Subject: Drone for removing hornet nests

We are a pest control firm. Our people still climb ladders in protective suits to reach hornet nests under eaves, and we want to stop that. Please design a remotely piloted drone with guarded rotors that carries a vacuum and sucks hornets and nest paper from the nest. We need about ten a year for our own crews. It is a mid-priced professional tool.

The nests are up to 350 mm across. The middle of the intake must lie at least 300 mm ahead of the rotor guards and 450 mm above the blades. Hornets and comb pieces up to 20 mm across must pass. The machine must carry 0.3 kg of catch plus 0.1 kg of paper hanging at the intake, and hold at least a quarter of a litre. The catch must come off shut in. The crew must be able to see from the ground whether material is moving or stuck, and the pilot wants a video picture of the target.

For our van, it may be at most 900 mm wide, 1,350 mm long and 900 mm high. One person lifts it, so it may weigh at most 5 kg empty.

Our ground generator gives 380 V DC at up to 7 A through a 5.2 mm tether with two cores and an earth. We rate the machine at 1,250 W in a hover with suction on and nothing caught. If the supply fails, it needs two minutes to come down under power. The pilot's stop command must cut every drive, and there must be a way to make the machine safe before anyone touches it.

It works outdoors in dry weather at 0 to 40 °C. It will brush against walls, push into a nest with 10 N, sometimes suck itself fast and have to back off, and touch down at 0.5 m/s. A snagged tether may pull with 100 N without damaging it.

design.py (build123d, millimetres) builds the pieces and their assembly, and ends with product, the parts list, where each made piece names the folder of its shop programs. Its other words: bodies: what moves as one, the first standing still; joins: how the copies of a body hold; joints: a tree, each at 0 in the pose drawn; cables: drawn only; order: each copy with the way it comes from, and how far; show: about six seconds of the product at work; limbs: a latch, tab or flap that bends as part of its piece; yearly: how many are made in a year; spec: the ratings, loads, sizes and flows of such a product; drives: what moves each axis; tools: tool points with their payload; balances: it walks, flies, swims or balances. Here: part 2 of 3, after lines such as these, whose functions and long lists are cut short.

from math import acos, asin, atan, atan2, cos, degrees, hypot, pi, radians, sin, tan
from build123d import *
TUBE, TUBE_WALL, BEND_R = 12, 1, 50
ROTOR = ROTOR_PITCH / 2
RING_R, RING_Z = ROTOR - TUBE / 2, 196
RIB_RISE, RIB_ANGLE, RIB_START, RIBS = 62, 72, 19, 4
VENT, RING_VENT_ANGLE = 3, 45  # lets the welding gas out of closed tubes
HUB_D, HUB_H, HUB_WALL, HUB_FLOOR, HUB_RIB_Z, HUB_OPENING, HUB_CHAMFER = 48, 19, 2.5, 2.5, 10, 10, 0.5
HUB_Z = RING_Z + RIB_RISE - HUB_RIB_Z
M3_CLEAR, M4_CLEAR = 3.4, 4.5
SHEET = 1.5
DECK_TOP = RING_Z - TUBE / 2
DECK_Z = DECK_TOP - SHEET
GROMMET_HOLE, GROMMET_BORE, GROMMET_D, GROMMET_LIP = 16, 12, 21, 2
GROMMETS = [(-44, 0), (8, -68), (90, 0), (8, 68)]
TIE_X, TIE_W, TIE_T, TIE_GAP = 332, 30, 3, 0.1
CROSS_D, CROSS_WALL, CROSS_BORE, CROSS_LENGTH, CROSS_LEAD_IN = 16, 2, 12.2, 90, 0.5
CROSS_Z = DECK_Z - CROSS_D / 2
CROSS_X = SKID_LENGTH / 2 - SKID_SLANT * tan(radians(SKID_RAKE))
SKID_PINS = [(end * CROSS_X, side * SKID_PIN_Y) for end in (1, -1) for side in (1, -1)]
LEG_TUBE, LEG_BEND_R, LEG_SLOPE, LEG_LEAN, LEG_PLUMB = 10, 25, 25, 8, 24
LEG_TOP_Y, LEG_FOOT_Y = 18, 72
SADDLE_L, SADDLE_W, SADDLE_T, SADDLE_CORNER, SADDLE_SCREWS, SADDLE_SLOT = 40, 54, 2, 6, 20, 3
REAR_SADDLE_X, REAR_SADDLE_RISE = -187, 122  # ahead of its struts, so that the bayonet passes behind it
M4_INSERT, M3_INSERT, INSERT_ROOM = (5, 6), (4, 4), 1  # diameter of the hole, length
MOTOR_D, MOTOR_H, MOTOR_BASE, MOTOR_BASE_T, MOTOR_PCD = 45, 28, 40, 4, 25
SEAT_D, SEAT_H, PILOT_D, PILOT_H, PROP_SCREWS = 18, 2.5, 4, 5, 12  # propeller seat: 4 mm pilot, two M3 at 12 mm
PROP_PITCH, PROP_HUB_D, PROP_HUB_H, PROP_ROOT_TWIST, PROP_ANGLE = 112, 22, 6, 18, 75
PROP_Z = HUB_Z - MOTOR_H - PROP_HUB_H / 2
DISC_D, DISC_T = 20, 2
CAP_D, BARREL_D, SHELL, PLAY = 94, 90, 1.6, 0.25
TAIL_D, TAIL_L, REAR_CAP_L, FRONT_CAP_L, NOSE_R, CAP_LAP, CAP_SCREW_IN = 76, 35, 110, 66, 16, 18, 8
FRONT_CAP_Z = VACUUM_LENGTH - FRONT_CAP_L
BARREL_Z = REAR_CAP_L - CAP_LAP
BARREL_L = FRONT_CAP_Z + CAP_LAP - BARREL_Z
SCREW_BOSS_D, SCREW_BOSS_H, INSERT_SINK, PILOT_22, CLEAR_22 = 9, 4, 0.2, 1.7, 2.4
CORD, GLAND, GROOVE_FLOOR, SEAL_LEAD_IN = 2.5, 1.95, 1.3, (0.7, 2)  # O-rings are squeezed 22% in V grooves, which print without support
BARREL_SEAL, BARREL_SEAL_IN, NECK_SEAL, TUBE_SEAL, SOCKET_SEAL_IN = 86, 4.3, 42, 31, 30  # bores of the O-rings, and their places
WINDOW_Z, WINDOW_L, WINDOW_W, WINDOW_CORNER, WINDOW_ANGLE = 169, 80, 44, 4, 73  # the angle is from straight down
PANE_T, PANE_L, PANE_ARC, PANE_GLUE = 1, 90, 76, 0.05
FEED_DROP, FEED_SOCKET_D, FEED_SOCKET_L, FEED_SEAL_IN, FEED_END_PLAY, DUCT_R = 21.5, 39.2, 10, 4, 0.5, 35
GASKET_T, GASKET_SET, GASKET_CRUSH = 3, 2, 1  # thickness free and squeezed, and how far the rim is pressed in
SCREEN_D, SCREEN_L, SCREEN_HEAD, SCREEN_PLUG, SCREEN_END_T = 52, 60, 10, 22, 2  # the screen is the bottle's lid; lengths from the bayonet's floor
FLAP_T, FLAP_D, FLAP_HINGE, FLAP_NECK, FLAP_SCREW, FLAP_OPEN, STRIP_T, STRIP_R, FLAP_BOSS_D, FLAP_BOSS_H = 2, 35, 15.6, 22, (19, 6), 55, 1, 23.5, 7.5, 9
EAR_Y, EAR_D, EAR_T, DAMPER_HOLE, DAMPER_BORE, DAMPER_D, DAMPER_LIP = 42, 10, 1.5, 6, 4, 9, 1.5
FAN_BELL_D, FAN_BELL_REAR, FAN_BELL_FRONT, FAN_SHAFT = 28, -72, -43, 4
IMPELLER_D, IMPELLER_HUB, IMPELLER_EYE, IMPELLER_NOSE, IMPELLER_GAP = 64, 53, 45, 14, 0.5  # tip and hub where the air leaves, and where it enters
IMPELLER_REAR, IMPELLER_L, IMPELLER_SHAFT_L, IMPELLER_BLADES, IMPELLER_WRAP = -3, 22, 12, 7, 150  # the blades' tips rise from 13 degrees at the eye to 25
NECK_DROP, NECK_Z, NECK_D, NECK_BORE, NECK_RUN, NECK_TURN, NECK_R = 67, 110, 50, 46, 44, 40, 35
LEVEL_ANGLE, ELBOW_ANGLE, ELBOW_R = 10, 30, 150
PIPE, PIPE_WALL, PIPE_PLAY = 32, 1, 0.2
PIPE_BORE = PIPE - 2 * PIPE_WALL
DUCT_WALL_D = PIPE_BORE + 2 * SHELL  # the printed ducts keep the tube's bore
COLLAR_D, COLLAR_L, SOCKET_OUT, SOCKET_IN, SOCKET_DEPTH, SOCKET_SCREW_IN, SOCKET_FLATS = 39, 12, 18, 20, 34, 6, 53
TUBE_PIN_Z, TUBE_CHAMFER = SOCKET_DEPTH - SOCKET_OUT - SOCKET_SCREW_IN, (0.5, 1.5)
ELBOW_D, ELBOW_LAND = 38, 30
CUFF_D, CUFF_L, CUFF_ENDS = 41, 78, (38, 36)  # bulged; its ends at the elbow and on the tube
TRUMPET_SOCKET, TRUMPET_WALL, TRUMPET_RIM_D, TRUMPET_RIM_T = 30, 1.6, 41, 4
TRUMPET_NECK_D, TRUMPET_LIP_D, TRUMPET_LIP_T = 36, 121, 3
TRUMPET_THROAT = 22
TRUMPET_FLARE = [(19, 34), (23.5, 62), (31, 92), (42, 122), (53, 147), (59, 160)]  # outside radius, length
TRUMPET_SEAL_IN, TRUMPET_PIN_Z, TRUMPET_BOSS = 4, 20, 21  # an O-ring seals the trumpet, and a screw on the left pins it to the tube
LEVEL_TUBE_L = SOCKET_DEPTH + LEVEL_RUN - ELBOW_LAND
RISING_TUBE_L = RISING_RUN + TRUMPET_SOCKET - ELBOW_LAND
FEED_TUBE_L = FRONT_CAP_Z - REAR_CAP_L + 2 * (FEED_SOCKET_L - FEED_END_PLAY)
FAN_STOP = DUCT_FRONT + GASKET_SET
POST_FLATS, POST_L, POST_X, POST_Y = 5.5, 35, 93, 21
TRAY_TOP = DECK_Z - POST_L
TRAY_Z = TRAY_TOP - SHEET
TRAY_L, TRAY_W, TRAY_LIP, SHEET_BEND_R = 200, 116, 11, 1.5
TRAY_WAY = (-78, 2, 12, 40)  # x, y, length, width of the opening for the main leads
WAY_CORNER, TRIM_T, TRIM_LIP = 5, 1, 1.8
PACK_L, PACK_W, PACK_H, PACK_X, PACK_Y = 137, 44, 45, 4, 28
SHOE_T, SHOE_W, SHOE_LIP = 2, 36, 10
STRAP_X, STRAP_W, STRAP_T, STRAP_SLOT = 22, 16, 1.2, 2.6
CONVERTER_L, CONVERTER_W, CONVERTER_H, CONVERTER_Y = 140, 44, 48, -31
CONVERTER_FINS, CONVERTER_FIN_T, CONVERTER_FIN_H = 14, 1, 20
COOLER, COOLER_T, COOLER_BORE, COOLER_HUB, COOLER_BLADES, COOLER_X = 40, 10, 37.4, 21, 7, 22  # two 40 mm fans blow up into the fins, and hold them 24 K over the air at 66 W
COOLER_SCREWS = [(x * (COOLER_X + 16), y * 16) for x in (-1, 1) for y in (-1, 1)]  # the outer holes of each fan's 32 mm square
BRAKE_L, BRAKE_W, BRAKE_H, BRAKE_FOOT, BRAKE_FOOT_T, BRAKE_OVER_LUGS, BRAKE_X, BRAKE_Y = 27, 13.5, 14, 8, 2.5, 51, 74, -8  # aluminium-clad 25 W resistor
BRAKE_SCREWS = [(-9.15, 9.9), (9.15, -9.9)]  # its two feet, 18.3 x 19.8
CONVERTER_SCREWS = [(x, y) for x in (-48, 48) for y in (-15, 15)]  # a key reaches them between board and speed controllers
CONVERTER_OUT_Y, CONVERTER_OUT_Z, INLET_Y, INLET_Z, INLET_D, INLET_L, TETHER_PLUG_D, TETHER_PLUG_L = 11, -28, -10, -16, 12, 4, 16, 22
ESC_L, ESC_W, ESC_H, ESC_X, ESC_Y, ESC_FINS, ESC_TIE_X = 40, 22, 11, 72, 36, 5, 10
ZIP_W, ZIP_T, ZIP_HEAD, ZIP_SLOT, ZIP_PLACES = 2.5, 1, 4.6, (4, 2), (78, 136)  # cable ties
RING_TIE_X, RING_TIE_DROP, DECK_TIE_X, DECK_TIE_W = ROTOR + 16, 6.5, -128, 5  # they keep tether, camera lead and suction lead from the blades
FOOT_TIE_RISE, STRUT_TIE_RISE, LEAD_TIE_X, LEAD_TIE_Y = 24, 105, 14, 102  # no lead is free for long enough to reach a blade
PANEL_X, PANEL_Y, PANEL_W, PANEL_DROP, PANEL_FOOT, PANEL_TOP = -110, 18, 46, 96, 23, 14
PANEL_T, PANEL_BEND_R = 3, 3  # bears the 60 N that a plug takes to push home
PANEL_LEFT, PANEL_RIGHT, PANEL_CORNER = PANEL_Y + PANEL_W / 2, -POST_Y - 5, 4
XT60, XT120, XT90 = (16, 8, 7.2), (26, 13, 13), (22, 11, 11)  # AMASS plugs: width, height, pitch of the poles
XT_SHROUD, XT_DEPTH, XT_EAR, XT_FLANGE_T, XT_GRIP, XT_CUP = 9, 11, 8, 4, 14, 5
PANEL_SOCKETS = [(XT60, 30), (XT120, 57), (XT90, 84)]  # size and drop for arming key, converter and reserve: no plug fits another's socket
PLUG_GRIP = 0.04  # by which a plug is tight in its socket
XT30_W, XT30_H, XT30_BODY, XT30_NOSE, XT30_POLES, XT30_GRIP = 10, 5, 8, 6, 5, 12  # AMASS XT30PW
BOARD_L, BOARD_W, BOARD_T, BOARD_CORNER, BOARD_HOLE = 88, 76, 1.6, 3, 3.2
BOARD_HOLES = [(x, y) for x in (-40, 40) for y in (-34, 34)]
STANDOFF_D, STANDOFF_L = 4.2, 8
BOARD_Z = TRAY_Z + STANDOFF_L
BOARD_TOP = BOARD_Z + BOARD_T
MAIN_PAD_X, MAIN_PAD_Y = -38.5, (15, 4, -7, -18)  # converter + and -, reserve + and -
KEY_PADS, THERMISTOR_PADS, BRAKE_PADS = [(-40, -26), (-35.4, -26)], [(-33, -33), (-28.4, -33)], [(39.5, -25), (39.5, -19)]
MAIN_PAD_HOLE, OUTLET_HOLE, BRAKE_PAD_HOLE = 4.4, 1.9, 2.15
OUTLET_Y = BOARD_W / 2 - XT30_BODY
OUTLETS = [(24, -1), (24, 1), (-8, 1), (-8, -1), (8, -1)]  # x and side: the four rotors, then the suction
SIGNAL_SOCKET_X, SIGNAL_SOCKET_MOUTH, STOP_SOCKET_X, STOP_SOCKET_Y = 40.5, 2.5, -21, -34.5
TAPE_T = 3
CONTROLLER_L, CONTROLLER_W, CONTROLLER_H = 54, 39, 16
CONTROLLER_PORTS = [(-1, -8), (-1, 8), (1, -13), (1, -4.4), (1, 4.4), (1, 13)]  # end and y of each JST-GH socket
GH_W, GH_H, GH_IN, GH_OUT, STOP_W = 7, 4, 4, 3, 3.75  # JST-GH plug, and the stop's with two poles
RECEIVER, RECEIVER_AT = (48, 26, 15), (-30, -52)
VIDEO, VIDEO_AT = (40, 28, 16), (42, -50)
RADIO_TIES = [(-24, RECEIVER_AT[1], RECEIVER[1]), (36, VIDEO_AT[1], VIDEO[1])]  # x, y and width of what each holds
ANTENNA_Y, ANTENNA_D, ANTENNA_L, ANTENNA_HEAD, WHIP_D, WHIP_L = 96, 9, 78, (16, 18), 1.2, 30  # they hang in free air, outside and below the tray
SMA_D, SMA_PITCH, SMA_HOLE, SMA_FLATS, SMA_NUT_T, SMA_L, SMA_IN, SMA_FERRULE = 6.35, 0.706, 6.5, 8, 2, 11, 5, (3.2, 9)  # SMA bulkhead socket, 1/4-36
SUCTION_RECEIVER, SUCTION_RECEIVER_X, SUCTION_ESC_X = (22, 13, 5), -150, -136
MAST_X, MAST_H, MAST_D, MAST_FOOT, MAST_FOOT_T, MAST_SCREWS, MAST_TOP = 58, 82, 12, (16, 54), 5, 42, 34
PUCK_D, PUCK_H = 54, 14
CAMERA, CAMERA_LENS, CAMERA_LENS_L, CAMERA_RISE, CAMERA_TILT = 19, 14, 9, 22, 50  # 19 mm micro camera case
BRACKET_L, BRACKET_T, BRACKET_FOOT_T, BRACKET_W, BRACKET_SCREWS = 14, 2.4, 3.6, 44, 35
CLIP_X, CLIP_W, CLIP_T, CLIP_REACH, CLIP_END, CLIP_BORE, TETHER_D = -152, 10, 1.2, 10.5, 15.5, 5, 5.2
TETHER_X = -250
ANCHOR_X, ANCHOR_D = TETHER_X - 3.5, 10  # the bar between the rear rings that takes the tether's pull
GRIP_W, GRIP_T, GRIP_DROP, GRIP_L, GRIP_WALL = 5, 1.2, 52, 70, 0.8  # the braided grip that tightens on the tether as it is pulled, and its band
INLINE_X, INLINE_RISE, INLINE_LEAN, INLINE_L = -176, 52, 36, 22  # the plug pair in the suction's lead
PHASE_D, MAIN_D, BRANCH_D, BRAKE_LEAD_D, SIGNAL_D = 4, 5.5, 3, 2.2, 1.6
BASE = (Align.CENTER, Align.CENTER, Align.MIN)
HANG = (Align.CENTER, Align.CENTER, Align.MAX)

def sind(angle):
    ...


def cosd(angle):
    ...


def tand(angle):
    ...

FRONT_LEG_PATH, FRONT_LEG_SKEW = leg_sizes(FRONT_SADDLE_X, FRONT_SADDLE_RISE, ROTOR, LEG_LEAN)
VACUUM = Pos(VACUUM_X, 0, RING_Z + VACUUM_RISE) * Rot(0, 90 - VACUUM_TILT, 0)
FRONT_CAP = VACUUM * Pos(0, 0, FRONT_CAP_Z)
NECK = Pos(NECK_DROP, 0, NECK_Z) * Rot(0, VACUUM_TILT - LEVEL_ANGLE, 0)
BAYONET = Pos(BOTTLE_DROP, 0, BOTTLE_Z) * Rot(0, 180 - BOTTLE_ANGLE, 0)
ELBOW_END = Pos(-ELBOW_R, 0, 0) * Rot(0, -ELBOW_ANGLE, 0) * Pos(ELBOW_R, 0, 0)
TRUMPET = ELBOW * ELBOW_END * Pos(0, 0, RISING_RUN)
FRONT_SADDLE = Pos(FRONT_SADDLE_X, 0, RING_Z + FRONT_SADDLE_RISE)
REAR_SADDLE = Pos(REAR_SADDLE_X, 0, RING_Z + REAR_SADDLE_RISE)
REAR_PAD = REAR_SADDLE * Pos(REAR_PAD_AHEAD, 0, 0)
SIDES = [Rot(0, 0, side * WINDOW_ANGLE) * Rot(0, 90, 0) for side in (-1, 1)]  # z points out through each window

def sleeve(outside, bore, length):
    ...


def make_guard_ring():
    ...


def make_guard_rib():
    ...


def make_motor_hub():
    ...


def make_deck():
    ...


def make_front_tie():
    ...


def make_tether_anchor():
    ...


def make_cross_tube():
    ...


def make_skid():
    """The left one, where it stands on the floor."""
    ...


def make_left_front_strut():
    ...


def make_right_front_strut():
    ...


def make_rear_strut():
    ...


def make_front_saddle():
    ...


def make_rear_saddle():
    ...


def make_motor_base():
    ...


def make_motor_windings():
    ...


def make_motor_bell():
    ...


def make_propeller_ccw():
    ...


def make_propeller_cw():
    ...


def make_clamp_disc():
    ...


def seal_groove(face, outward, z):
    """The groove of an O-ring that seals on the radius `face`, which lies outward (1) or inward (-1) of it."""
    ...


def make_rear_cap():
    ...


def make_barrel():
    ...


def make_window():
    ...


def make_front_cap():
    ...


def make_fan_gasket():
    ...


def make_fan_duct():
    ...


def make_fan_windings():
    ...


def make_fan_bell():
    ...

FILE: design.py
def make_fan_impeller():
    """Its blades wind to the left from the eye to the rim, and lean back from the way they turn."""
    nose, sections = IMPELLER_L - 4, 9
    with BuildPart() as blade:
        for k in range(sections):
            f = k / (sections - 1)  # from the eye to the rim
            root = (IMPELLER_NOSE / 2 + f * (IMPELLER_HUB - IMPELLER_NOSE) / 2 - 1.5, nose - 1 - f * (nose - 2))
            tip = (IMPELLER_EYE / 2 + f * (IMPELLER_D - IMPELLER_EYE) / 2 - 0.2, IMPELLER_L - 1 - f * (IMPELLER_L - 2))
            with BuildSketch(Plane.XZ.rotated((0, 0, IMPELLER_WRAP * f * (3 - f) / 2))):
                Polygon(root, tip, (tip[0] - 0.4, tip[1] + 0.9), (root[0] - 0.4, root[1] + 0.9), align=None)
        loft()
    with BuildPart() as impeller:
        with BuildSketch(Plane.XZ):
            Polygon((0, IMPELLER_SHAFT_L), (FAN_SHAFT / 2, IMPELLER_SHAFT_L), (FAN_SHAFT / 2, 0), (IMPELLER_HUB / 2, 0), (IMPELLER_HUB / 2, 1), (IMPELLER_NOSE / 2, nose + 0.5), (0, IMPELLER_L), align=None)
        revolve(axis=Axis.Z)
        with PolarLocations(0, IMPELLER_BLADES):
            add(blade.part)
    return impeller.part


# ---------------------------------------------------------------- nozzle

def suction_tube(length, ends=1):
    with BuildPart() as tube:
        add(sleeve(PIPE, PIPE_BORE, length))
        for end in (Pos(0, 0, 0), Pos(0, 0, length) * Rot(180, 0, 0))[:ends]:
            with BuildSketch(Plane(end * Plane.XZ.location)):  # chamfered to enter its O-ring
                Polygon((PIPE / 2 - TUBE_CHAMFER[0], 0), (PIPE / 2, 0), (PIPE / 2, TUBE_CHAMFER[1]), align=None)
            revolve(axis=Axis.Z, mode=Mode.SUBTRACT)
    return tube.part


def make_feed_tube():
    return suction_tube(FEED_TUBE_L, ends=2)


def make_level_tube():
    with BuildPart() as tube:
        add(suction_tube(LEVEL_TUBE_L))
        with Locations((0, 0, TUBE_PIN_Z)):
            Cylinder(M3_CLEAR / 2, 2 * PIPE, rotation=(90, 0, 0), mode=Mode.SUBTRACT)  # the tips of the socket's screws pin the nozzle upright
    return tube.part


def make_rising_tube():
    with BuildPart() as tube:
        add(suction_tube(RISING_TUBE_L))
        with Locations((0, 0, TRUMPET_SOCKET - TRUMPET_PIN_Z)):
            Cylinder(M3_CLEAR / 2, PIPE, rotation=(90, 0, 0), align=BASE, mode=Mode.SUBTRACT)  # for the tip of the trumpet's screw
    return tube.part


def make_cuff():
    """A coupling over the elbow's land and the tube, which butt inside it and leave the bore smooth."""
    land, tube = DUCT_WALL_D / 2 + PIPE_PLAY, PIPE / 2 + PIPE_PLAY
    with BuildPart() as cuff:
        with BuildSketch(Plane.XZ):
            with BuildLine():
                Polyline((CUFF_ENDS[0] / 2, 0), (land + 0.4, 0), (land, 0.4), (land, ELBOW_LAND + 0.5), (tube, ELBOW_LAND + 1.5), (tube, CUFF_L - 0.4), (tube + 0.4, CUFF_L), (CUFF_ENDS[1] / 2, CUFF_L))
                ThreePointArc((CUFF_ENDS[1] / 2, CUFF_L), (CUFF_D / 2, ELBOW_LAND), (CUFF_ENDS[0] / 2, 0))
            make_face()
        revolve(axis=Axis.Z)
    return cuff.part


def make_elbow():
    with BuildPart() as elbow:
        with BuildSketch():
            Circle(ELBOW_D / 2)
            Circle(PIPE_BORE / 2, mode=Mode.SUBTRACT)
        revolve(axis=Axis((-ELBOW_R, 0, 0), (0, -1, 0)), revolution_arc=ELBOW_ANGLE)
        with Locations(Rot(180, 0, 0), ELBOW_END):
            add(sleeve(DUCT_WALL_D, PIPE_BORE, ELBOW_LAND))  # a land for each cuff
    return elbow.part


def make_trumpet():
    bore, neck, throat, length = PIPE / 2 + PIPE_PLAY, TRUMPET_NECK_D / 2, TRUMPET_THROAT / 2, TRUMPET_FLARE[-1][1]
    inner = [(r - TRUMPET_WALL, z) for r, z in TRUMPET_FLARE[1:]]
    pin = Pos(0, TRUMPET_BOSS, TRUMPET_PIN_Z) * Rot(90, 0, 0)
    with BuildPart() as trumpet:
        with BuildSketch(Plane.XZ):
            with BuildLine():
                Polyline((throat, TRUMPET_FLARE[0][1]), (throat, TRUMPET_SOCKET), (bore, TRUMPET_SOCKET), (bore, 0.6), (bore + 0.6, 0), (TRUMPET_RIM_D / 2, 0), (TRUMPET_RIM_D / 2, TRUMPET_RIM_T),
                         (neck, TRUMPET_RIM_T + TRUMPET_RIM_D / 2 - neck + 1), (neck, TRUMPET_SOCKET * 0.7))
                Spline((neck, TRUMPET_SOCKET * 0.7), *TRUMPET_FLARE)
                ThreePointArc(TRUMPET_FLARE[-1], (TRUMPET_LIP_D / 2, length + TRUMPET_LIP_T * 0.6), (TRUMPET_LIP_D / 2 - 0.4, length + TRUMPET_LIP_T))  # rolled lip
                Polyline((TRUMPET_LIP_D / 2 - 0.4, length + TRUMPET_LIP_T), (inner[-1][0] + 0.6, length + TRUMPET_LIP_T), inner[-1])
                Spline((throat, TRUMPET_FLARE[0][1]), *inner)
            make_face()
        revolve(axis=Axis.Z)
        with Locations(pin):
            Cone(SCREW_BOSS_D / 2, SCREW_BOSS_D / 2 + SCREW_BOSS_H, SCREW_BOSS_H + 2, align=BASE)
            Cylinder(M3_INSERT[0] / 2, 2 * SCREW_BOSS_H, align=BASE, mode=Mode.SUBTRACT)
        Cylinder(bore, TRUMPET_SOCKET, align=BASE, mode=Mode.SUBTRACT)
        add(seal_groove(PIPE / 2, -1, TRUMPET_SEAL_IN), mode=Mode.SUBTRACT)
    return trumpet.part


# ---------------------------------------------------------------- tray, power and avionics

def make_tray():
    with BuildPart() as tray:
        with BuildSketch(Plane.YZ.offset(-TRAY_L / 2)) as section:  # both edges fold down to stiffen it
            with Locations((0, SHEET)):
                Rectangle(TRAY_W, TRAY_LIP, align=(Align.CENTER, Align.MAX))
            fillet(section.vertices().group_by(Axis.Y)[-1], SHEET_BEND_R + SHEET)
            RectangleRounded(TRAY_W - 2 * SHEET, 2 * TRAY_LIP, SHEET_BEND_R, align=(Align.CENTER, Align.MAX), mode=Mode.SUBTRACT)
        extrude(amount=TRAY_L)
        with BuildSketch():
            with Locations(TRAY_WAY[:2]):
                RectangleRounded(*TRAY_WAY[2:], WAY_CORNER)
            with GridLocations(2 * POST_X, 2 * POST_Y, 2, 2):
                Circle(M3_CLEAR / 2)
            with Locations(*((x, CONVERTER_Y + y) for x, y in CONVERTER_SCREWS), *((BRAKE_X + x, BRAKE_Y + y) for x, y in BRAKE_SCREWS)):
                Circle(M3_CLEAR / 2)
            with Locations(*BOARD_HOLES):
                Circle(STANDOFF_D / 2)
            with Locations((0, PACK_Y)):
                with GridLocations(2 * STRAP_X, PACK_W + STRAP_T, 2, 2):
                    SlotOverall(STRAP_W + 3, STRAP_SLOT)
            with GridLocations(2 * (ESC_X + ESC_TIE_X), 2 * ESC_Y, 2, 2):
                with GridLocations(0, ESC_W + ZIP_T, 1, 2):
                    SlotOverall(ZIP_SLOT[0] + 1, ZIP_SLOT[1])
        extrude(amount=SHEET, mode=Mode.SUBTRACT)
    return tray.part


def make_edge_trim():
    """Lines the tray's opening, so that the main leads never touch its cut edge."""
    length, width = TRAY_WAY[2:]
    with BuildPart() as trim:
        with Locations((0, 0, -TRIM_T), (0, 0, SHEET)):
            add(block(length + 2 * TRIM_LIP, width + 2 * TRIM_LIP, TRIM_T, WAY_CORNER + TRIM_LIP))
        add(block(length, width, SHEET, WAY_CORNER))
        with Locations((0, 0, -TRIM_T)):
            add(block(length - 2 * TRIM_T, width - 2 * TRIM_T, SHEET + 2 * TRIM_T, WAY_CORNER - TRIM_T), mode=Mode.SUBTRACT)
    return trim.part


def make_tray_post():
    with BuildPart() as post:
        with BuildSketch():
            RegularPolygon(POST_FLATS / 2, 6, major_radius=False)
            Circle(1.5, mode=Mode.SUBTRACT)
        extrude(amount=POST_L)
    return post.part


def panel_cut_outs():
    """Windows and screw holes for the three sockets; x is the aircraft's y, y runs up from the tray's underside."""
    with BuildSketch() as cut_outs:
        for (width, height, _), drop in PANEL_SOCKETS:
            with Locations((PANEL_Y, -drop)):
                RectangleRounded(width + 0.4, height + 0.4, 1)
                with GridLocations(width + XT_EAR, 0, 2, 1):
                    Circle(M3_CLEAR / 2)
    return cut_outs.sketch


def make_plug_panel():
    """x = 0 is its rear face, z = 0 the top of its foot."""
    with BuildPart() as panel:
        with BuildSketch(Plane.XZ.offset(-PANEL_LEFT)) as section:
            Rectangle(PANEL_FOOT, PANEL_DROP, align=(Align.MIN, Align.MAX))
            fillet(section.vertices().group_by(Axis.Y)[-1].sort_by(Axis.X)[0], PANEL_BEND_R + PANEL_T)
            with Locations((PANEL_T, -PANEL_T)):
                RectangleRounded(PANEL_DROP, 2 * PANEL_DROP, PANEL_BEND_R, align=(Align.MIN, Align.MAX), mode=Mode.SUBTRACT)
        extrude(amount=PANEL_LEFT - PANEL_RIGHT)
        with BuildSketch(Plane.YZ):
            with Locations((PANEL_LEFT - PANEL_W, -PANEL_TOP)):
                RectangleRounded(PANEL_W, 2 * PANEL_DROP, PANEL_CORNER, align=(Align.MAX, Align.MAX))  # lets the converter's leads pass
            add(panel_cut_outs())
        extrude(amount=PANEL_T, mode=Mode.SUBTRACT)
        fillet(panel.edges().filter_by(Axis.X).group_by(Axis.Z)[0], PANEL_CORNER)
        with Locations((-POST_X - PANEL_X, -POST_Y), (-POST_X - PANEL_X, POST_Y)):
            Cylinder(M3_CLEAR / 2, PANEL_T, align=HANG, mode=Mode.SUBTRACT)
    return panel.part


def make_power_board():
    with BuildPart() as board:
        with BuildSketch():
            RectangleRounded(BOARD_L, BOARD_W, BOARD_CORNER)
            with Locations(*BOARD_HOLES):
                Circle(BOARD_HOLE / 2, mode=Mode.SUBTRACT)
            with Locations(*((MAIN_PAD_X, y) for y in MAIN_PAD_Y)):
                Circle(MAIN_PAD_HOLE / 2, mode=Mode.SUBTRACT)
            with Locations(*BRAKE_PADS):
                Circle(BRAKE_PAD_HOLE / 2, mode=Mode.SUBTRACT)
            with Locations(*((x, side * OUTLET_Y) for x, side in OUTLETS)):
                with GridLocations(XT30_POLES, 0, 2, 1):
                    Circle(OUTLET_HOLE / 2, mode=Mode.SUBTRACT)
        extrude(amount=BOARD_T)
    return board.part


def block(length, width, height, radius):
    with BuildPart() as case:
        with BuildSketch():
            RectangleRounded(length, width, radius)
        extrude(amount=height)
    return case.part


def finned_case(length, width, height, fins, fin_height, fin=2):
    pitch = (width - fin) / (fins - 1)
    with BuildPart() as case:
        add(block(length, width, height, 0.75 * fin))
        with Locations((0, 0, height)):
            with GridLocations(0, pitch, 1, fins - 1):
                Box(length, pitch - fin, fin_height, align=HANG, mode=Mode.SUBTRACT)
    return case.part


def make_converter():
    """z = 0 is its mounting face; it hangs below."""
    with BuildPart() as converter:
        add(finned_case(CONVERTER_L, CONVERTER_W, CONVERTER_H, CONVERTER_FINS, CONVERTER_FIN_H, CONVERTER_FIN_T), rotation=(180, 0, 0))
        with Locations(*CONVERTER_SCREWS):
            Cylinder(1.5, 6, align=HANG, mode=Mode.SUBTRACT)
        with Locations(*((x, y, -CONVERTER_H) for x, y in COOLER_SCREWS)):
            Cylinder(3.5, CONVERTER_FIN_H, align=BASE)  # posts for the fans
            Cylinder(1.5, 8, align=BASE, mode=Mode.SUBTRACT)
        with Locations((-CONVERTER_L / 2, INLET_Y, INLET_Z)):
            Cylinder(INLET_D / 2, 3 * INLET_L, rotation=(0, -90, 0), align=BASE)  # socket for the tether
    return converter.part


def make_converter_fan():
    """A twin fan; z = 0 is its outlet."""
    with BuildPart() as fan:
        add(block(2 * COOLER_X + COOLER, COOLER, COOLER_T, 3))
        with Locations(*COOLER_SCREWS):
            Hole(M3_CLEAR / 2)
        with GridLocations(2 * COOLER_X, 0, 2, 1):
            Hole(COOLER_BORE / 2)
            Cylinder(COOLER_HUB / 2, COOLER_T - 0.5, align=BASE)
            with PolarLocations((COOLER_HUB + COOLER_BORE) / 4, 3):
                Box((COOLER_BORE - COOLER_HUB) / 2 + 2, 3, 2, align=BASE)
            with Locations((0, 0, 0.6 * COOLER_T)):
                with PolarLocations((COOLER_HUB + COOLER_BORE) / 4 - 1.5, COOLER_BLADES):
                    Box((COOLER_BORE - COOLER_HUB) / 2, 9, 0.8, rotation=(35, 0, 0))
    return fan.part


def make_brake_resistor():
    with BuildPart() as resistor:
        add(finned_case(BRAKE_L, BRAKE_W, BRAKE_H, 5, 2, 1.2))
        with Locations(*BRAKE_SCREWS):
            Box(BRAKE_FOOT, BRAKE_FOOT, BRAKE_FOOT_T, align=BASE)
            Cylinder(M3_CLEAR / 2, BRAKE_FOOT_T, align=BASE, mode=Mode.SUBTRACT)
        with Locations((0, 0, BRAKE_H / 2)):
            Cylinder(BRAKE_LEAD_D / 2 + 0.6, BRAKE_OVER_LUGS, rotation=(0, 90, 0))  # its two lugs, under heat-shrink sleeve
    return resistor.part


def make_cable_grip():
    """z = 0 is the middle of its eye, a flat band that is hitched round the anchor; the braid hangs below."""
    with BuildPart() as grip:
        with BuildSketch(Plane.XZ):
            Circle(ANCHOR_D / 2 + GRIP_T)
            Rectangle(GRIP_T, GRIP_DROP + 2 * GRIP_W, align=(Align.CENTER, Align.MAX))
            Circle(ANCHOR_D / 2, mode=Mode.SUBTRACT)
        extrude(amount=GRIP_W / 2, both=True)
        with Locations((TETHER_X - ANCHOR_X, 0, -GRIP_DROP - GRIP_L)):
            add(sleeve(TETHER_D + 2 * GRIP_WALL, TETHER_D, GRIP_L))
    return grip.part


def make_tether_plug():
    with BuildPart() as plug:
        Cylinder(TETHER_PLUG_D / 2, TETHER_PLUG_L * 0.6, align=BASE)
        with Locations((0, 0, TETHER_PLUG_L * 0.6)):
            Cone(TETHER_PLUG_D / 2 - 1.5, TETHER_D / 2 + 1.5, TETHER_PLUG_L * 0.4, align=BASE)
        Cylinder((INLET_D - PLUG_GRIP) / 2, 2 * INLET_L, align=BASE, mode=Mode.SUBTRACT)
    return plug.part


def make_reserve_battery():
    with BuildPart() as pack:
        Box(PACK_L, PACK_W, PACK_H, align=HANG)
        fillet(pack.edges(), 3)
    return pack.part


def make_battery_shoe():
    """Its lips keep the battery from sliding fore and aft in its straps."""
    with BuildPart() as shoe:
        Box(PACK_L + 2 * (SHOE_T + PLAY), SHOE_W, SHOE_T + SHOE_LIP, align=BASE)
        with Locations((0, 0, SHOE_T)):
            Box(PACK_L + 2 * PLAY, SHOE_W, SHOE_LIP, align=BASE, mode=Mode.SUBTRACT)
        chamfer(shoe.edges().filter_by(Axis.Y).group_by(Axis.Z)[-1].sort_by(Axis.X)[1:3], 0.8)
    return shoe.part


def band(length, height, thickness, width, foot_radius):
    """A closed strap in the YZ plane that hangs from z = 0."""
    with BuildPart() as strap:
        with BuildSketch(Plane.YZ) as held:
            Rectangle(length, height, align=(Align.CENTER, Align.MAX))
            fillet(held.vertices().group_by(Axis.Y)[0], foot_radius)
            inside = held.face()
            offset(amount=thickness)
            add(inside, mode=Mode.SUBTRACT)
        extrude(amount=width / 2, both=True)
    return strap.part


def make_battery_strap():
    return band(PACK_W, SHEET + SHOE_T + PACK_H, STRAP_T, STRAP_W, 3)


def make_speed_controller():
    return finned_case(ESC_L, ESC_W, ESC_H, ESC_FINS, 4)


def square_tie(width, height):
    """A cable tie round a block and the plate under it; z = 0 is the block's top."""
    with BuildPart() as tie:
        add(band(width, height, ZIP_T, ZIP_W, 0.2))
        with Locations((0, 0, ZIP_T / 2)):
            Box(ZIP_HEAD, ZIP_HEAD, 3.6, align=BASE)
    return tie.part


def round_tie(*rounds):
    """A cable tie drawn taut round tubes and cables along x, given as (y, z, radius) and anticlockwise."""
    with BuildPart() as tie:
        with BuildSketch(Plane.YZ):
            for grow, mode in ((ZIP_T, Mode.ADD), (0.15, Mode.SUBTRACT)):
                corners = []
                for (y0, z0, r0), (y1, z1, r1) in zip(rounds, rounds[1:] + rounds[:1]):
                    normal = atan2(z1 - z0, y1 - y0) - acos((r0 - r1) / hypot(y1 - y0, z1 - z0))
                    corners += [(y + (r + grow) * cos(normal), z + (r + grow) * sin(normal)) for y, z, r in ((y0, z0, r0), (y1, z1, r1))]
                    with Locations((y0, z0)):
                        Circle(r0 + grow, mode=mode)
                Polygon(*corners, align=None, mode=mode)
        extrude(amount=ZIP_W / 2, both=True)
        with Locations((0, 0, max(z + r for _, z, r in rounds) + ZIP_T / 2)):
            Box(ZIP_HEAD, ZIP_HEAD, 3.6, align=BASE)
    return tie.part


def tube_tie(d):
    """Round a tube and the lead that lies on it."""
    return round_tie((0, 0, d / 2), (0, (d + PHASE_D) / 2, PHASE_D / 2))


def ring_tie(cable):
    """Round two rings where they meet, and the cable under them."""
    apart = ROTOR - (RING_R ** 2 - (RING_TIE_X - ROTOR) ** 2) ** 0.5
    return round_tie((-apart, 0, TUBE / 2), (0, -RING_TIE_DROP, cable / 2), (apart, 0, TUBE / 2))


def keyed(width, height):
    """The outline of an XT plug: two corners are cut, so that it goes in one way only."""
    with BuildSketch() as outline:
        Rectangle(width, height)
        chamfer(outline.vertices().group_by(Axis.X)[0], height / 4)
    return outline.sketch


def panel_socket(width, height, poles):
    """z = 0 is the face of its flange that lies on the panel; the mouth looks along +z."""
    with BuildPart() as socket:
        with Locations((0, 0, -XT_FLANGE_T)):
            add(block(width + 2 * XT_EAR, height + 3, XT_FLANGE_T, 3))
            with GridLocations(poles, 0, 2, 1):
                Cylinder(0.3 * poles, XT_CUP, align=HANG)
        add(block(width, height, XT_SHROUD, 1))
        with Locations((0, 0, XT_SHROUD - XT_DEPTH)):
            add(extrude(keyed(width - 2, height - 2), amount=XT_DEPTH, mode=Mode.PRIVATE), mode=Mode.SUBTRACT)
        with GridLocations(width + XT_EAR, 0, 2, 1):
            Cylinder(1.5, XT_FLANGE_T, align=HANG, mode=Mode.SUBTRACT)
    return socket.part


def panel_plug(width, height, poles):
    with BuildPart() as plug:
        extrude(keyed(width - 2 + PLUG_GRIP, height - 2 + PLUG_GRIP), amount=-XT_DEPTH)
        extrude(keyed(width, height), amount=XT_GRIP)
        with Locations(*((0, side * height / 2, XT_GRIP * k / 5) for side in (-1, 1) for k in (1, 2, 3, 4))):
            Box(width / 2, 1, 1.2, mode=Mode.SUBTRACT)  # finger grooves
        with Locations((0, 0, XT_GRIP)):
            with GridLocations(poles, 0, 2, 1):
                Cylinder(0.32 * poles, XT_CUP, align=BASE)
    return plug.part


def make_xt30_socket():
    """z = 0 is the board's edge; its nose stands out along +z."""
    with BuildPart() as socket:
        Box(XT30_W, XT30_H, XT30_BODY + 2, align=HANG)
        extrude(keyed(XT30_W - 1.4 + PLUG_GRIP, XT30_H - 1.4 + PLUG_GRIP), amount=XT30_NOSE)
    return socket.part


def make_xt30_plug():
    with BuildPart() as plug:
        Box(XT30_W, XT30_H, XT30_GRIP, align=BASE)
        extrude(keyed(XT30_W - 1.4, XT30_H - 1.4), amount=XT30_NOSE, mode=Mode.SUBTRACT)
    return plug.part


def make_inline_connector():
    """A mated pair that hangs in its lead."""
    with BuildPart() as pair:
        extrude(keyed(XT30_W, XT30_H + 2), amount=INLINE_L / 2, both=True)
    return pair.part


def make_signal_plug(width=GH_W):
    with BuildPart() as plug:
        with Locations((0, 0, -GH_IN)):
            Box(width + PLUG_GRIP, GH_H + PLUG_GRIP, GH_IN + GH_OUT, align=BASE)
    return plug.part


def make_signal_socket(width=GH_W):
    """z = 0 is its mouth."""
    with BuildPart() as socket:
        Box(width + 2, GH_H + 1, GH_IN + 1, align=HANG)
        Box(width, GH_H, GH_IN, align=HANG, mode=Mode.SUBTRACT)
    return socket.part


def make_flight_controller():
    with BuildPart() as controller:
        add(block(CONTROLLER_L, CONTROLLER_W, CONTROLLER_H, 2))
        chamfer(controller.edges().group_by(Axis.Z)[-1], 1.5)
        with Locations(*((end * CONTROLLER_L / 2, y, CONTROLLER_H / 2) for end, y in CONTROLLER_PORTS)):
            Box(2 * GH_IN, GH_W, GH_H, mode=Mode.SUBTRACT)
    return controller.part


def make_damping_pad():
    return block(CONTROLLER_L - 4, CONTROLLER_W - 4, TAPE_T, 3)


def make_flight_receiver():
    return block(*RECEIVER, 3)


def make_suction_receiver():
    with BuildPart() as receiver:
        add(block(*SUCTION_RECEIVER, 1))
        with Locations((SUCTION_RECEIVER[0] / 2 - 3, 0, SUCTION_RECEIVER[2])):
            Cylinder(WHIP_D / 2, WHIP_L, align=BASE)  # its wire antenna
    return receiver.part


def make_antenna_socket():
    """z = 0 is the face of its hexagon that lies on the deck; the coaxial lead enters the ferrule above."""
    with BuildPart() as socket:
        with BuildSketch():
            RegularPolygon(SMA_FLATS / 2, 6, major_radius=False)
        extrude(amount=SMA_NUT_T)
        Cylinder(SMA_FERRULE[0] / 2, SMA_FERRULE[1], align=BASE)
        Cylinder(SMA_D / 2, SMA_L, align=HANG)
    return socket.part


def make_antenna_nut():
    with BuildPart() as nut:
        with BuildSketch():
            RegularPolygon(SMA_FLATS / 2, 6, major_radius=False)
            Circle(SMA_D / 2, mode=Mode.SUBTRACT)
        extrude(amount=SMA_NUT_T)
    return nut.part


def antenna(stem_d, head_d, head_l):
    with BuildPart() as rod:
        Cylinder(ANTENNA_D / 2, 3 * SMA_IN, align=BASE)
        Cylinder(stem_d / 2, ANTENNA_L, align=BASE)
        with Locations((0, 0, ANTENNA_L)):
            Cylinder(head_d / 2, head_l, align=HANG)
        fillet(rod.edges().sort_by(Axis.Z)[-1], head_d / 4)
        Cylinder(SMA_D / 2, SMA_IN, align=BASE, mode=Mode.SUBTRACT)
    return rod.part


def make_video_transmitter():
    return finned_case(*VIDEO, 6, 5)


def make_mast():
    with BuildPart() as mast:
        with BuildSketch():
            SlotOverall(MAST_FOOT[1], MAST_FOOT[0], rotation=90)
            with GridLocations(0, MAST_SCREWS, 1, 2):
                Circle(M3_CLEAR / 2, mode=Mode.SUBTRACT)
        extrude(amount=MAST_FOOT_T)
        with BuildSketch(Plane.XZ):
            flare = (MAST_TOP - MAST_D) / 2
            Polygon((0, 0), (MAST_FOOT[0] / 2 - 0.5, 0), (MAST_FOOT[0] / 2 - 0.5, MAST_FOOT_T + 2), (MAST_D / 2, MAST_FOOT_T + 10), (MAST_D / 2, MAST_H - 2 - 1.2 * flare), (MAST_TOP / 2, MAST_H - 2), (MAST_TOP / 2, MAST_H), (0, MAST_H), align=None)
        revolve(axis=Axis.Z)
    return mast.part


def make_compass_puck():
    with BuildPart() as puck:
        Cylinder(PUCK_D / 2, PUCK_H, align=BASE)
        fillet(puck.edges().sort_by(Axis.Z)[-1], PUCK_H / 2)
    return puck.part


def make_camera():
    """It looks along +z and tilts about y."""
    with BuildPart() as camera:
        Box(CAMERA, CAMERA, CAMERA)
        fillet(camera.edges().filter_by(Axis.Y), 3)
        with Locations((0, 0, CAMERA / 2)):
            Cylinder(CAMERA_LENS / 2, CAMERA_LENS_L, align=BASE)
        with Locations((0, 0, CAMERA / 2 + CAMERA_LENS_L)):
            Cone(CAMERA_LENS / 5, CAMERA_LENS / 2 - 1.5, 1.5, align=HANG, mode=Mode.SUBTRACT)
        with GridLocations(0, CAMERA, 1, 2):
            Cylinder(1, 8, rotation=(90, 0, 0), mode=Mode.SUBTRACT)
    return camera.part


def make_camera_bracket():
    with BuildPart() as bracket:
        with BuildSketch():
            RectangleRounded(BRACKET_L, BRACKET_W, 3)
            with GridLocations(0, BRACKET_SCREWS, 1, 2):
                Circle(M3_CLEAR / 2, mode=Mode.SUBTRACT)
        extrude(amount=BRACKET_FOOT_T)
        with BuildSketch(Plane.XZ):  # two cheeks that the camera's screws draw onto its sides
            Rectangle(BRACKET_L, CAMERA_RISE, align=(Align.CENTER, Align.MIN))
            with Locations((0, CAMERA_RISE)):
                Circle(BRACKET_L / 2)
                Circle(CLEAR_22 / 2, mode=Mode.SUBTRACT)
        extrude(amount=CAMERA / 2 + BRACKET_T, both=True)
        with Locations((0, 0, BRACKET_FOOT_T)):
            Box(BRACKET_L, CAMERA + 0.1, 2 * CAMERA_RISE, align=BASE, mode=Mode.SUBTRACT)
    return bracket.part


def make_tether_clip():
    """The cable runs along y over the origin, and the screw stands at +x."""
    with BuildPart() as clip:
        with BuildSketch(Plane.XZ):
            with Locations((0, CLIP_BORE / 2 + CLIP_T)):
                Circle(CLIP_BORE / 2 + CLIP_T)
            Rectangle(CLIP_END, 2 * CLIP_T, align=(Align.MIN, Align.MIN))
            with Locations((0, CLIP_BORE / 2 + CLIP_T)):
                Circle(CLIP_BORE / 2, mode=Mode.SUBTRACT)
        extrude(amount=CLIP_W / 2, both=True)
        with Locations((CLIP_REACH, 0)):
            Hole(M4_CLEAR / 2)
    return clip.part


def grommet(hole, bore, outside, lip):
    """For a 1.5 mm panel whose outer face lies on z = 0."""
    with BuildPart() as ring:
        with Locations((0, 0, lip / 2), (0, 0, -SHEET - lip / 2)):
            Cylinder(outside / 2, lip)
        fillet(ring.edges().filter_by(GeomType.CIRCLE), 0.4 * lip)
        Cylinder(hole / 2, SHEET, align=HANG)
        Hole(bore / 2)
        fillet(ring.edges().filter_by(GeomType.CIRCLE).filter_by(lambda edge: abs(edge.radius - bore / 2) < 0.01), 0.2 * lip)
    return ring.part


# ---------------------------------------------------------------- standard parts

def screw(d, length, head_d, head_h, key, dome=True, point=False):
    with BuildPart() as part:
        Cylinder(head_d / 2, head_h, align=BASE)
        fillet(part.edges().sort_by(Axis.Z)[-1], head_h * (0.75 if dome else 0.1))
        Cylinder(d / 2, length, align=HANG)
        chamfer(part.edges().sort_by(Axis.Z)[0], d * (0.35 if point else 0.12))
        with BuildSketch(Plane.XY.offset(head_h)):
            if point:
                Rectangle(key, key / 4)
                Rectangle(key / 4, key)
            else:
                RegularPolygon(key / 2, 6, major_radius=False)
        extrude(amount=-0.6 * head_h, mode=Mode.SUBTRACT)
    return part.part


def button_m3(length):
    return screw(3, length, 5.7, 1.65, 2)


def button_m4(length):
    return screw(4, length, 7.6, 2.2, 2.5)


def o_ring(bore):
    with BuildPart() as ring:
        Torus((bore + CORD) / 2, CORD / 2)
    return ring.part


def lock_nut(d, flats, hexagon, height):
    with BuildPart() as nut:
        with BuildSketch():
            RegularPolygon(flats / 2, 6, major_radius=False)
        extrude(amount=hexagon)
        Cylinder(flats / 2 - 0.2, height, align=BASE)
        Hole(d / 2)
    return nut.part


def insert(d, outside, length):
    with BuildPart() as bush:
        Cylinder(outside / 2, length, align=HANG)
        Hole(d / 2)
    return bush.part


# ---------------------------------------------------------------- places

FLIP = Rot(180, 0, 0)
QUARTERS = [(1, -1), (1, 1), (-1, 1), (-1, -1)]  # front right, front left, rear left, rear right
ROTOR_NAMES = ["front right rotor", "front left rotor", "rear left rotor", "rear right rotor"]
GUARDS = [Pos(sx * ROTOR, sy * ROTOR, 0) for sx, sy in QUARTERS]
MOTORS = [guard * Pos(0, 0, HUB_Z) * Rot(0, 0, 45) * FLIP for guard in GUARDS]
PROPS = [guard * Pos(0, 0, PROP_Z) * Rot(0, 0, PROP_ANGLE) for guard in GUARDS]
DISC_DROP = PROP_HUB_H / 2 + DISC_T
CAP_SCREWS = [VACUUM * Pos(0, 0, z) * side * Pos(0, 0, CAP_D / 2) for z in (REAR_CAP_L - CAP_SCREW_IN, FRONT_CAP_Z + CAP_SCREW_IN) for side in SIDES]
SOCKET_SCREWS = [FRONT_CAP * NECK * Pos(0, 0, -SOCKET_SCREW_IN) * Rot(angle, 0, 0) * Pos(0, 0, SOCKET_FLATS / 2) for angle in (90, -90)]
BOTTLE = VACUUM * BAYONET
FLAP = BOTTLE * Pos(0, 0, SCREEN_L + FLAP_T) * Rot(0, 180, 0)

FEED_MOUTHS = [VACUUM * Pos(FEED_DROP, 0, REAR_CAP_L) * FLIP, FRONT_CAP * Pos(FEED_DROP, 0, 0)]
TRUMPET_SCREW = TRUMPET * Pos(0, TRUMPET_BOSS, TRUMPET_PIN_Z) * Rot(-90, 0, 0)
EARS = [VACUUM * Pos(0, side * EAR_Y, 0) * FLIP for side in (-1, 1)]
PADS = [saddle * Pos(side * SADDLE_SCREWS / 2, 0, 0) * FLIP for saddle in (REAR_PAD, FRONT_SADDLE) for side in (-1, 1)]
POSTS = [(sx * POST_X, sy * POST_Y) for sx, sy in QUARTERS]
SOCKETS = [Location(Plane((PANEL_X + PANEL_T, PANEL_Y, TRAY_Z - drop), x_dir=(0, 1, 0), z_dir=(-1, 0, 0))) for _, drop in PANEL_SOCKETS]
OUTLET_Z = BOARD_TOP + XT30_H / 2
XT30S = [Location(Plane((x, side * BOARD_W / 2, OUTLET_Z), x_dir=(side, 0, 0), z_dir=(0, side, 0))) for x, side in OUTLETS]
PORT_Z = DECK_TOP + TAPE_T + CONTROLLER_H / 2
PORTS = [Location(Plane((end * CONTROLLER_L / 2, y, PORT_Z), x_dir=(0, 1, 0), z_dir=(end, 0, 0))) for end, y in CONTROLLER_PORTS]
BOARD_PORT = Location(Plane((SIGNAL_SOCKET_X + SIGNAL_SOCKET_MOUTH, 0, BOARD_TOP + (GH_H + 1) / 2), x_dir=(0, 1, 0), z_dir=(1, 0, 0)))
STOP_PORT = Location(Plane((STOP_SOCKET_X, STOP_SOCKET_Y - SIGNAL_SOCKET_MOUTH, BOARD_TOP + (GH_H + 1) / 2), x_dir=(1, 0, 0), z_dir=(0, -1, 0)))
BRAKE = Pos(BRAKE_X, BRAKE_Y, TRAY_TOP)
ANTENNAS = [Pos(0, side * ANTENNA_Y, DECK_TOP) for side in (-1, 1)]  # control, video
FOOT_TIE_X = ROTOR - RING_R + FOOT_TIE_RISE / tand(RIB_ANGLE)
FOOT_TIES = [Location(Plane((sx * FOOT_TIE_X, sy * ROTOR, RING_Z + FOOT_TIE_RISE), x_dir=(sx * cosd(RIB_ANGLE), 0, sind(RIB_ANGLE)), z_dir=(0, -sy, 0))) for sx, sy in QUARTERS]
STRUT_TIE = Pos(-ROTOR, -LEG_TOP_Y, RING_Z + STRUT_TIE_RISE) * Rot(0, 90, 0)
TETHER_PLUG = Pos(-CONVERTER_L / 2 - INLET_L, CONVERTER_Y + INLET_Y, TRAY_Z + INLET_Z) * Rot(0, -90, 0)
TIE_TOP = RING_Z + TIE_T / 2
CAMERA_PLACE = Pos(TIE_X, 0, TIE_TOP + CAMERA_RISE) * Rot(0, 90 - CAMERA_TILT, 0)
INLINE = Pos(INLINE_X, 0, RING_Z + INLINE_RISE) * Rot(0, -INLINE_LEAN, 0)
TONGUE_TOP = RING_Z + REAR_SADDLE_RISE


def at(place, x=0, y=0, z=0):
    return list((place * Pos(x, y, z)).position)


def way(place, x=0, y=0, z=1):
    return list((place * Pos(x, y, z)).position - place.position)


def copies(name, first, last=None):
    return [f"{name}-{k}" for k in range(first, (last or first) + 1)]


if __name__ == "__main__":
    ring, rib, hub, skid, cross_tube, rear_strut = make_guard_ring(), make_guard_rib(), make_motor_hub(), make_skid(), make_cross_tube(), make_rear_strut()
    motor_base, windings, bell, ccw, cw, disc = make_motor_base(), make_motor_windings(), make_motor_bell(), make_propeller_ccw(), make_propeller_cw(), make_clamp_disc()
    window, cuff, strap, esc, esc_tie, rib_tie = make_window(), make_cuff(), make_battery_strap(), make_speed_controller(), square_tie(ESC_W, ESC_H + SHEET), tube_tie(TUBE)
    xt30_socket, xt30_plug, signal_plug = make_xt30_socket(), make_xt30_plug(), make_signal_plug()
    antenna_socket, antenna_nut, deck_tie = make_antenna_socket(), make_antenna_nut(), square_tie(DECK_TIE_W, PHASE_D + SHEET)
    m3x6, m3x8, m3x10, m3x12, m3x16, m3x25, m4x8 = button_m3(6), button_m3(8), button_m3(10), button_m3(12), button_m3(16), button_m3(25), button_m4(8)
    flap_screw, camera_screw = screw(2.2, 9.5, 4.2, 1.8, 2.2, point=True), screw(2, 5, 3.8, 2, 1.5, dome=False)
    m3_nut, m3_insert, m4_insert, washer = lock_nut(3, 5.5, 2.4, 4), insert(3, *M3_INSERT), insert(4, *M4_INSERT), sleeve(7, 3.2, 0.5)
    post, standoff, barrel_seal, tube_seal = make_tray_post(), sleeve(STANDOFF_D, 3, STANDOFF_L), o_ring(BARREL_SEAL), o_ring(TUBE_SEAL)
    deck_grommet, damper = grommet(GROMMET_HOLE, GROMMET_BORE, GROMMET_D, GROMMET_LIP), grommet(DAMPER_HOLE, DAMPER_BORE, DAMPER_D, DAMPER_LIP)
    damper_spacer = sleeve(DAMPER_BORE, 3.1, EAR_T + 2 * DAMPER_LIP)

    assembly = Compound(children=[
        Pos(0, 0, DECK_Z) * make_deck(),  # Deck-1
        *[guard * Pos(0, 0, RING_Z) * Rot(0, 0, 90 * k - RING_VENT_ANGLE) * ring for k, guard in enumerate(GUARDS)],  # Guard ring
        *[guard * Pos(0, 0, RING_Z + RIB_RISE) * Rot(0, 0, 360 / RIBS * k) * rib for guard in GUARDS for k in range(RIBS)],  # Guard rib
        *[guard * Pos(0, 0, HUB_Z) * hub for guard in GUARDS],  # Motor hub
        Pos(TIE_X, 0, TIE_TOP - TIE_T) * make_front_tie(),  # Front tie-1
        *[Pos(end * CROSS_X, CROSS_LENGTH / 2, CROSS_Z) * Rot(90, 0, 0) * cross_tube for end in (1, -1)],  # Cross tube
        *[Rot(0, 0, angle) * skid for angle in (0, 180)],  # Skid
        *[Pos(x, y, DECK_TOP) * m3x25 for x, y in SKID_PINS],  # Skid screw
        *[Pos(x, y, CROSS_Z - CROSS_D / 2) * FLIP * m3_nut for x, y in SKID_PINS],  # Skid nut
        Pos(ANCHOR_X, 0, RING_Z) * make_tether_anchor(),  # Tether anchor-1
        Pos(ANCHOR_X, 0, RING_Z) * make_cable_grip(),  # Cable grip-1
        Pos(ROTOR, LEG_FOOT_Y, RING_Z + RIB_RISE) * Rot(0, 0, -90 - FRONT_LEG_SKEW) * make_left_front_strut(),  # Left front strut-1
        Pos(ROTOR, -LEG_FOOT_Y, RING_Z + RIB_RISE) * Rot(0, 0, 90 + FRONT_LEG_SKEW) * make_right_front_strut(),  # Right front strut-1
        *[Pos(-ROTOR, side * LEG_FOOT_Y, RING_Z + RIB_RISE) * Rot(0, 0, -90 * side) * rear_strut for side in (1, -1)],  # Rear strut
        FRONT_SADDLE * Pos(0, 0, -SADDLE_T) * make_front_saddle(),  # Front saddle-1
        REAR_SADDLE * Pos(0, 0, -SADDLE_T) * make_rear_saddle(),  # Rear saddle-1

        *[motor * motor_base for motor in MOTORS],  # Motor base
        *[motor * Pos(0, 0, MOTOR_H / 2) * windings for motor in MOTORS],  # Motor windings
        *[place * Pos(0, 0, MOTOR_H + PROP_HUB_H / 2) * FLIP * bell for place in PROPS],  # Motor bell
        *[motor * Rot(0, 0, 90 * k) * Pos(MOTOR_PCD / 2, 0, -HUB_FLOOR) * FLIP * m3x6 for motor in MOTORS for k in range(4)],  # Motor screw with thread lock
        *[place * ccw for place in PROPS[0::2]],  # Propeller CCW
        *[place * cw for place in PROPS[1::2]],  # Propeller CW
        *[place * Pos(0, 0, -DISC_DROP) * disc for place in PROPS],  # Clamp disc
        *[place * Pos(side * PROP_SCREWS / 2, 0, -DISC_DROP) * FLIP * m3x12 for place in PROPS for side in (-1, 1)],  # Disc screw with thread lock
        *[place * rib_tie for place in [Pos(sx * (ROTOR - r), sy * ROTOR, RING_Z + RIB_RISE) for sx, sy in QUARTERS for r in ZIP_PLACES] + FOOT_TIES],  # Rib cable tie
        STRUT_TIE * tube_tie(LEG_TUBE),  # Strut cable tie-1
        Pos(-RING_TIE_X, 0, RING_Z) * ring_tie(TETHER_D),  # Rear cable tie-1
        Pos(RING_TIE_X, 0, RING_Z) * ring_tie(SIGNAL_D),  # Front cable tie-1
        *[place * deck_tie for place in [Pos(DECK_TIE_X, 0, DECK_TOP + PHASE_D)] + [Pos(sx * LEAD_TIE_X, sy * LEAD_TIE_Y, DECK_TOP) * Rot(0, 0, 90) for sx, sy in QUARTERS]],  # Deck cable tie

        Pos(0, 0, TRAY_Z) * make_tray(),  # Tray-1
        Pos(*TRAY_WAY[:2], TRAY_Z) * make_edge_trim(),  # Edge trim-1
        *[Pos(x, y, TRAY_TOP) * post for x, y in POSTS],  # Tray post
        *[Pos(x, y, z) * turn * m3x8 for x, y in POSTS for z, turn in ((DECK_TOP, Rot(0, 0, 0)), (TRAY_Z - PANEL_T * (x < 0), FLIP))],  # Post screw with thread lock
        *[Pos(x, y, TRAY_Z) * standoff for x, y in BOARD_HOLES],  # Board standoff
        Pos(0, 0, BOARD_Z) * make_power_board(),  # Power board-1
        *[Pos(x, y, BOARD_TOP) * m3x6 for x, y in BOARD_HOLES],  # Board screw with thread lock
        *[place * xt30_socket for place in XT30S],  # XT30 socket
        *[place * xt30_plug for place in XT30S],  # XT30 plug
        BOARD_PORT * make_signal_socket(),  # Signal socket-1
        STOP_PORT * make_signal_socket(STOP_W),  # Stop socket-1
        STOP_PORT * make_signal_plug(STOP_W),  # Stop plug-1
        BRAKE * make_brake_resistor(),  # Brake resistor-1
        *[BRAKE * Pos(x, y, BRAKE_FOOT_T) * m3x10 for x, y in BRAKE_SCREWS],  # Resistor screw
        *[BRAKE * Pos(x, y, -SHEET) * FLIP * m3_nut for x, y in BRAKE_SCREWS],  # Resistor nut
        *[Pos(sx * ESC_X, sy * ESC_Y, TRAY_TOP) * esc for sx, sy in QUARTERS],  # Speed controller
        Pos(SUCTION_ESC_X, 0, TONGUE_TOP) * esc,  # Speed controller-5
        *[Pos(sx * (ESC_X + ESC_TIE_X), sy * ESC_Y, TRAY_TOP + ESC_H) * esc_tie for sx, sy in QUARTERS],  # Controller cable tie
        Pos(SUCTION_ESC_X + ESC_TIE_X, 0, TONGUE_TOP + ESC_H) * square_tie(ESC_W, ESC_H + SADDLE_T),  # Saddle cable tie-1
        INLINE * make_inline_connector(),  # Inline connector-1
        Pos(0, CONVERTER_Y, TRAY_Z) * make_converter(),  # Converter-1
        Pos(0, CONVERTER_Y, TRAY_Z - CONVERTER_H) * FLIP * make_converter_fan(),  # Converter fan-1
        *[Pos(x, CONVERTER_Y + y, TRAY_Z - CONVERTER_H - COOLER_T) * FLIP * m3x16 for x, y in COOLER_SCREWS],  # Cooler screw with nylon patch
        *[Pos(x, CONVERTER_Y + y, TRAY_TOP) * m3x6 for x, y in CONVERTER_SCREWS],  # Converter screw with thread lock
        TETHER_PLUG * make_tether_plug(),  # Tether plug-1
        Pos(PACK_X, PACK_Y, TRAY_Z) * FLIP * make_battery_shoe(),  # Battery shoe-1
        Pos(PACK_X, PACK_Y, TRAY_Z - SHOE_T) * make_reserve_battery(),  # Reserve battery-1
        *[Pos(end * STRAP_X, PACK_Y, TRAY_TOP) * strap for end in (1, -1)],  # Battery strap
        Pos(PANEL_X, 0, TRAY_Z) * make_plug_panel(),  # Plug panel-1
        SOCKETS[0] * panel_socket(*XT60),  # XT60 socket-1
        SOCKETS[1] * panel_socket(*XT120),  # XT120 socket-1
        SOCKETS[2] * panel_socket(*XT90),  # XT90 socket-1
        *[place * Pos(side * (size[0] + XT_EAR) / 2, 0, PANEL_T) * m3x6 for place, (size, _) in zip(SOCKETS, PANEL_SOCKETS) for side in (-1, 1)],  # Panel screw with nylon patch
        SOCKETS[0] * Pos(0, 0, XT_SHROUD) * panel_plug(*XT60),  # Arming key-1
        SOCKETS[1] * Pos(0, 0, XT_SHROUD) * panel_plug(*XT120),  # XT120 plug-1
        SOCKETS[2] * Pos(0, 0, XT_SHROUD) * panel_plug(*XT90),  # XT90 plug-1
        Pos(CLIP_X, -CLIP_REACH, DECK_Z) * Rot(0, 0, 90) * FLIP * make_tether_clip(),  # Tether clip-1
        Pos(CLIP_X, 0, DECK_TOP) * button_m4(10),  # Clip screw-1
        Pos(CLIP_X, 0, DECK_Z - 2 * CLIP_T) * FLIP * lock_nut(4, 7, 3.2, 5),  # Clip nut-1
        *[Pos(x, y, DECK_TOP) * deck_grommet for x, y in GROMMETS],  # Grommet

        Pos(0, 0, DECK_TOP) * make_damping_pad(),  # Damping pad-1
        Pos(0, 0, DECK_TOP + TAPE_T) * make_flight_controller(),  # Flight controller-1
        *[place * signal_plug for place in (*PORTS, BOARD_PORT)],  # Signal plug
        Pos(*RECEIVER_AT, DECK_Z) * FLIP * make_flight_receiver(),  # Flight receiver-1
        Pos(*VIDEO_AT, DECK_Z) * FLIP * make_video_transmitter(),  # Video transmitter-1
        Pos(*RADIO_TIES[0][:2], DECK_TOP) * square_tie(RECEIVER[1], RECEIVER[2] + SHEET),  # Receiver cable tie-1
        Pos(*RADIO_TIES[1][:2], DECK_TOP) * square_tie(VIDEO[1], VIDEO[2] + SHEET),  # Transmitter cable tie-1
        *[place * antenna_socket for place in ANTENNAS],  # Antenna socket
        *[place * Pos(0, 0, -SHEET) * FLIP * antenna_nut for place in ANTENNAS],  # Antenna nut
        ANTENNAS[0] * Pos(0, 0, SMA_IN - SMA_L) * FLIP * antenna(ANTENNA_D - 2, ANTENNA_D - 1, ANTENNA_L / 2),  # Control antenna-1
        ANTENNAS[1] * Pos(0, 0, SMA_IN - SMA_L) * FLIP * antenna(ANTENNA_D / 2, *ANTENNA_HEAD),  # Video antenna-1
        Pos(SUCTION_RECEIVER_X, 0, TONGUE_TOP - SADDLE_T) * FLIP * make_suction_receiver(),  # Suction receiver-1
        Pos(MAST_X, 0, DECK_TOP) * make_mast(),  # Mast-1
        Pos(MAST_X, 0, DECK_TOP + MAST_H) * make_compass_puck(),  # Compass puck-1
        Pos(TIE_X, 0, TIE_TOP) * make_camera_bracket(),  # Camera bracket-1
        CAMERA_PLACE * make_camera(),  # Camera-1
        *[CAMERA_PLACE * Rot(angle, 0, 0) * Pos(0, 0, CAMERA / 2 + BRACKET_T) * camera_screw for angle in (90, -90)],  # Camera screw with nylon patch
        *[Pos(x, side * span / 2, z) * m3x12 for x, span, z in ((MAST_X, MAST_SCREWS, DECK_TOP + MAST_FOOT_T), (TIE_X, BRACKET_SCREWS, TIE_TOP + BRACKET_FOOT_T)) for side in (-1, 1)],  # Foot screw
        *[Pos(x, side * span / 2, z) * FLIP * m3_nut for x, span, z in ((MAST_X, MAST_SCREWS, DECK_Z), (TIE_X, BRACKET_SCREWS, TIE_TOP - TIE_T)) for side in (-1, 1)],  # Lock nut

        VACUUM * make_rear_cap(),  # Rear cap-1
        VACUUM * Pos(0, 0, BARREL_Z) * make_barrel(),  # Barrel-1
        *[VACUUM * Pos(0, 0, BARREL_Z + z) * barrel_seal for z in (BARREL_SEAL_IN, BARREL_L - BARREL_SEAL_IN)],  # Barrel O-ring
        *[VACUUM * Pos(0, 0, WINDOW_Z) * Rot(0, 0, side * WINDOW_ANGLE - PANE_ARC / 2) * window for side in (-1, 1)],  # Window
        FRONT_CAP * make_front_cap(),  # Front cap-1
        *[place * Pos(0, 0, -depth - INSERT_SINK) * m3_insert for places, depth in ((CAP_SCREWS, (CAP_D - BARREL_D) / 2), (SOCKET_SCREWS, (SOCKET_FLATS - NECK_BORE) / 2 + PLAY), ([TRUMPET_SCREW], 0)) for place in places],  # Shell insert
        *[place * m3x8 for place in CAP_SCREWS],  # Shell screw with nylon patch
        *[place * m3x12 for place in SOCKET_SCREWS],  # Nozzle screw with nylon patch
        *[place * m4_insert for place in PADS],  # Saddle insert
        *[place * Pos(0, 0, SADDLE_T) * m4x8 for place in PADS],  # Saddle screw with nylon patch
        FEED_MOUTHS[0] * Pos(0, 0, FEED_SOCKET_L - FEED_END_PLAY) * FLIP * make_feed_tube(),  # Feed tube-1
        VACUUM * Pos(0, 0, FAN_STOP - GASKET_T) * make_fan_gasket(),  # Fan gasket-1
        VACUUM * make_fan_duct(),  # Fan duct-1
        VACUUM * Pos(0, 0, (FAN_BELL_REAR + FAN_BELL_FRONT) / 2 + 1) * make_fan_windings(),  # Fan windings-1
        VACUUM * make_fan_bell(),  # Fan bell-1
        VACUUM * Pos(0, 0, IMPELLER_REAR) * make_fan_impeller(),  # Fan impeller-1
        *[ear * m3_insert for ear in EARS],  # Fan insert
        *[ear * Pos(0, 0, DAMPER_LIP + EAR_T) * damper for ear in EARS],  # Fan damper
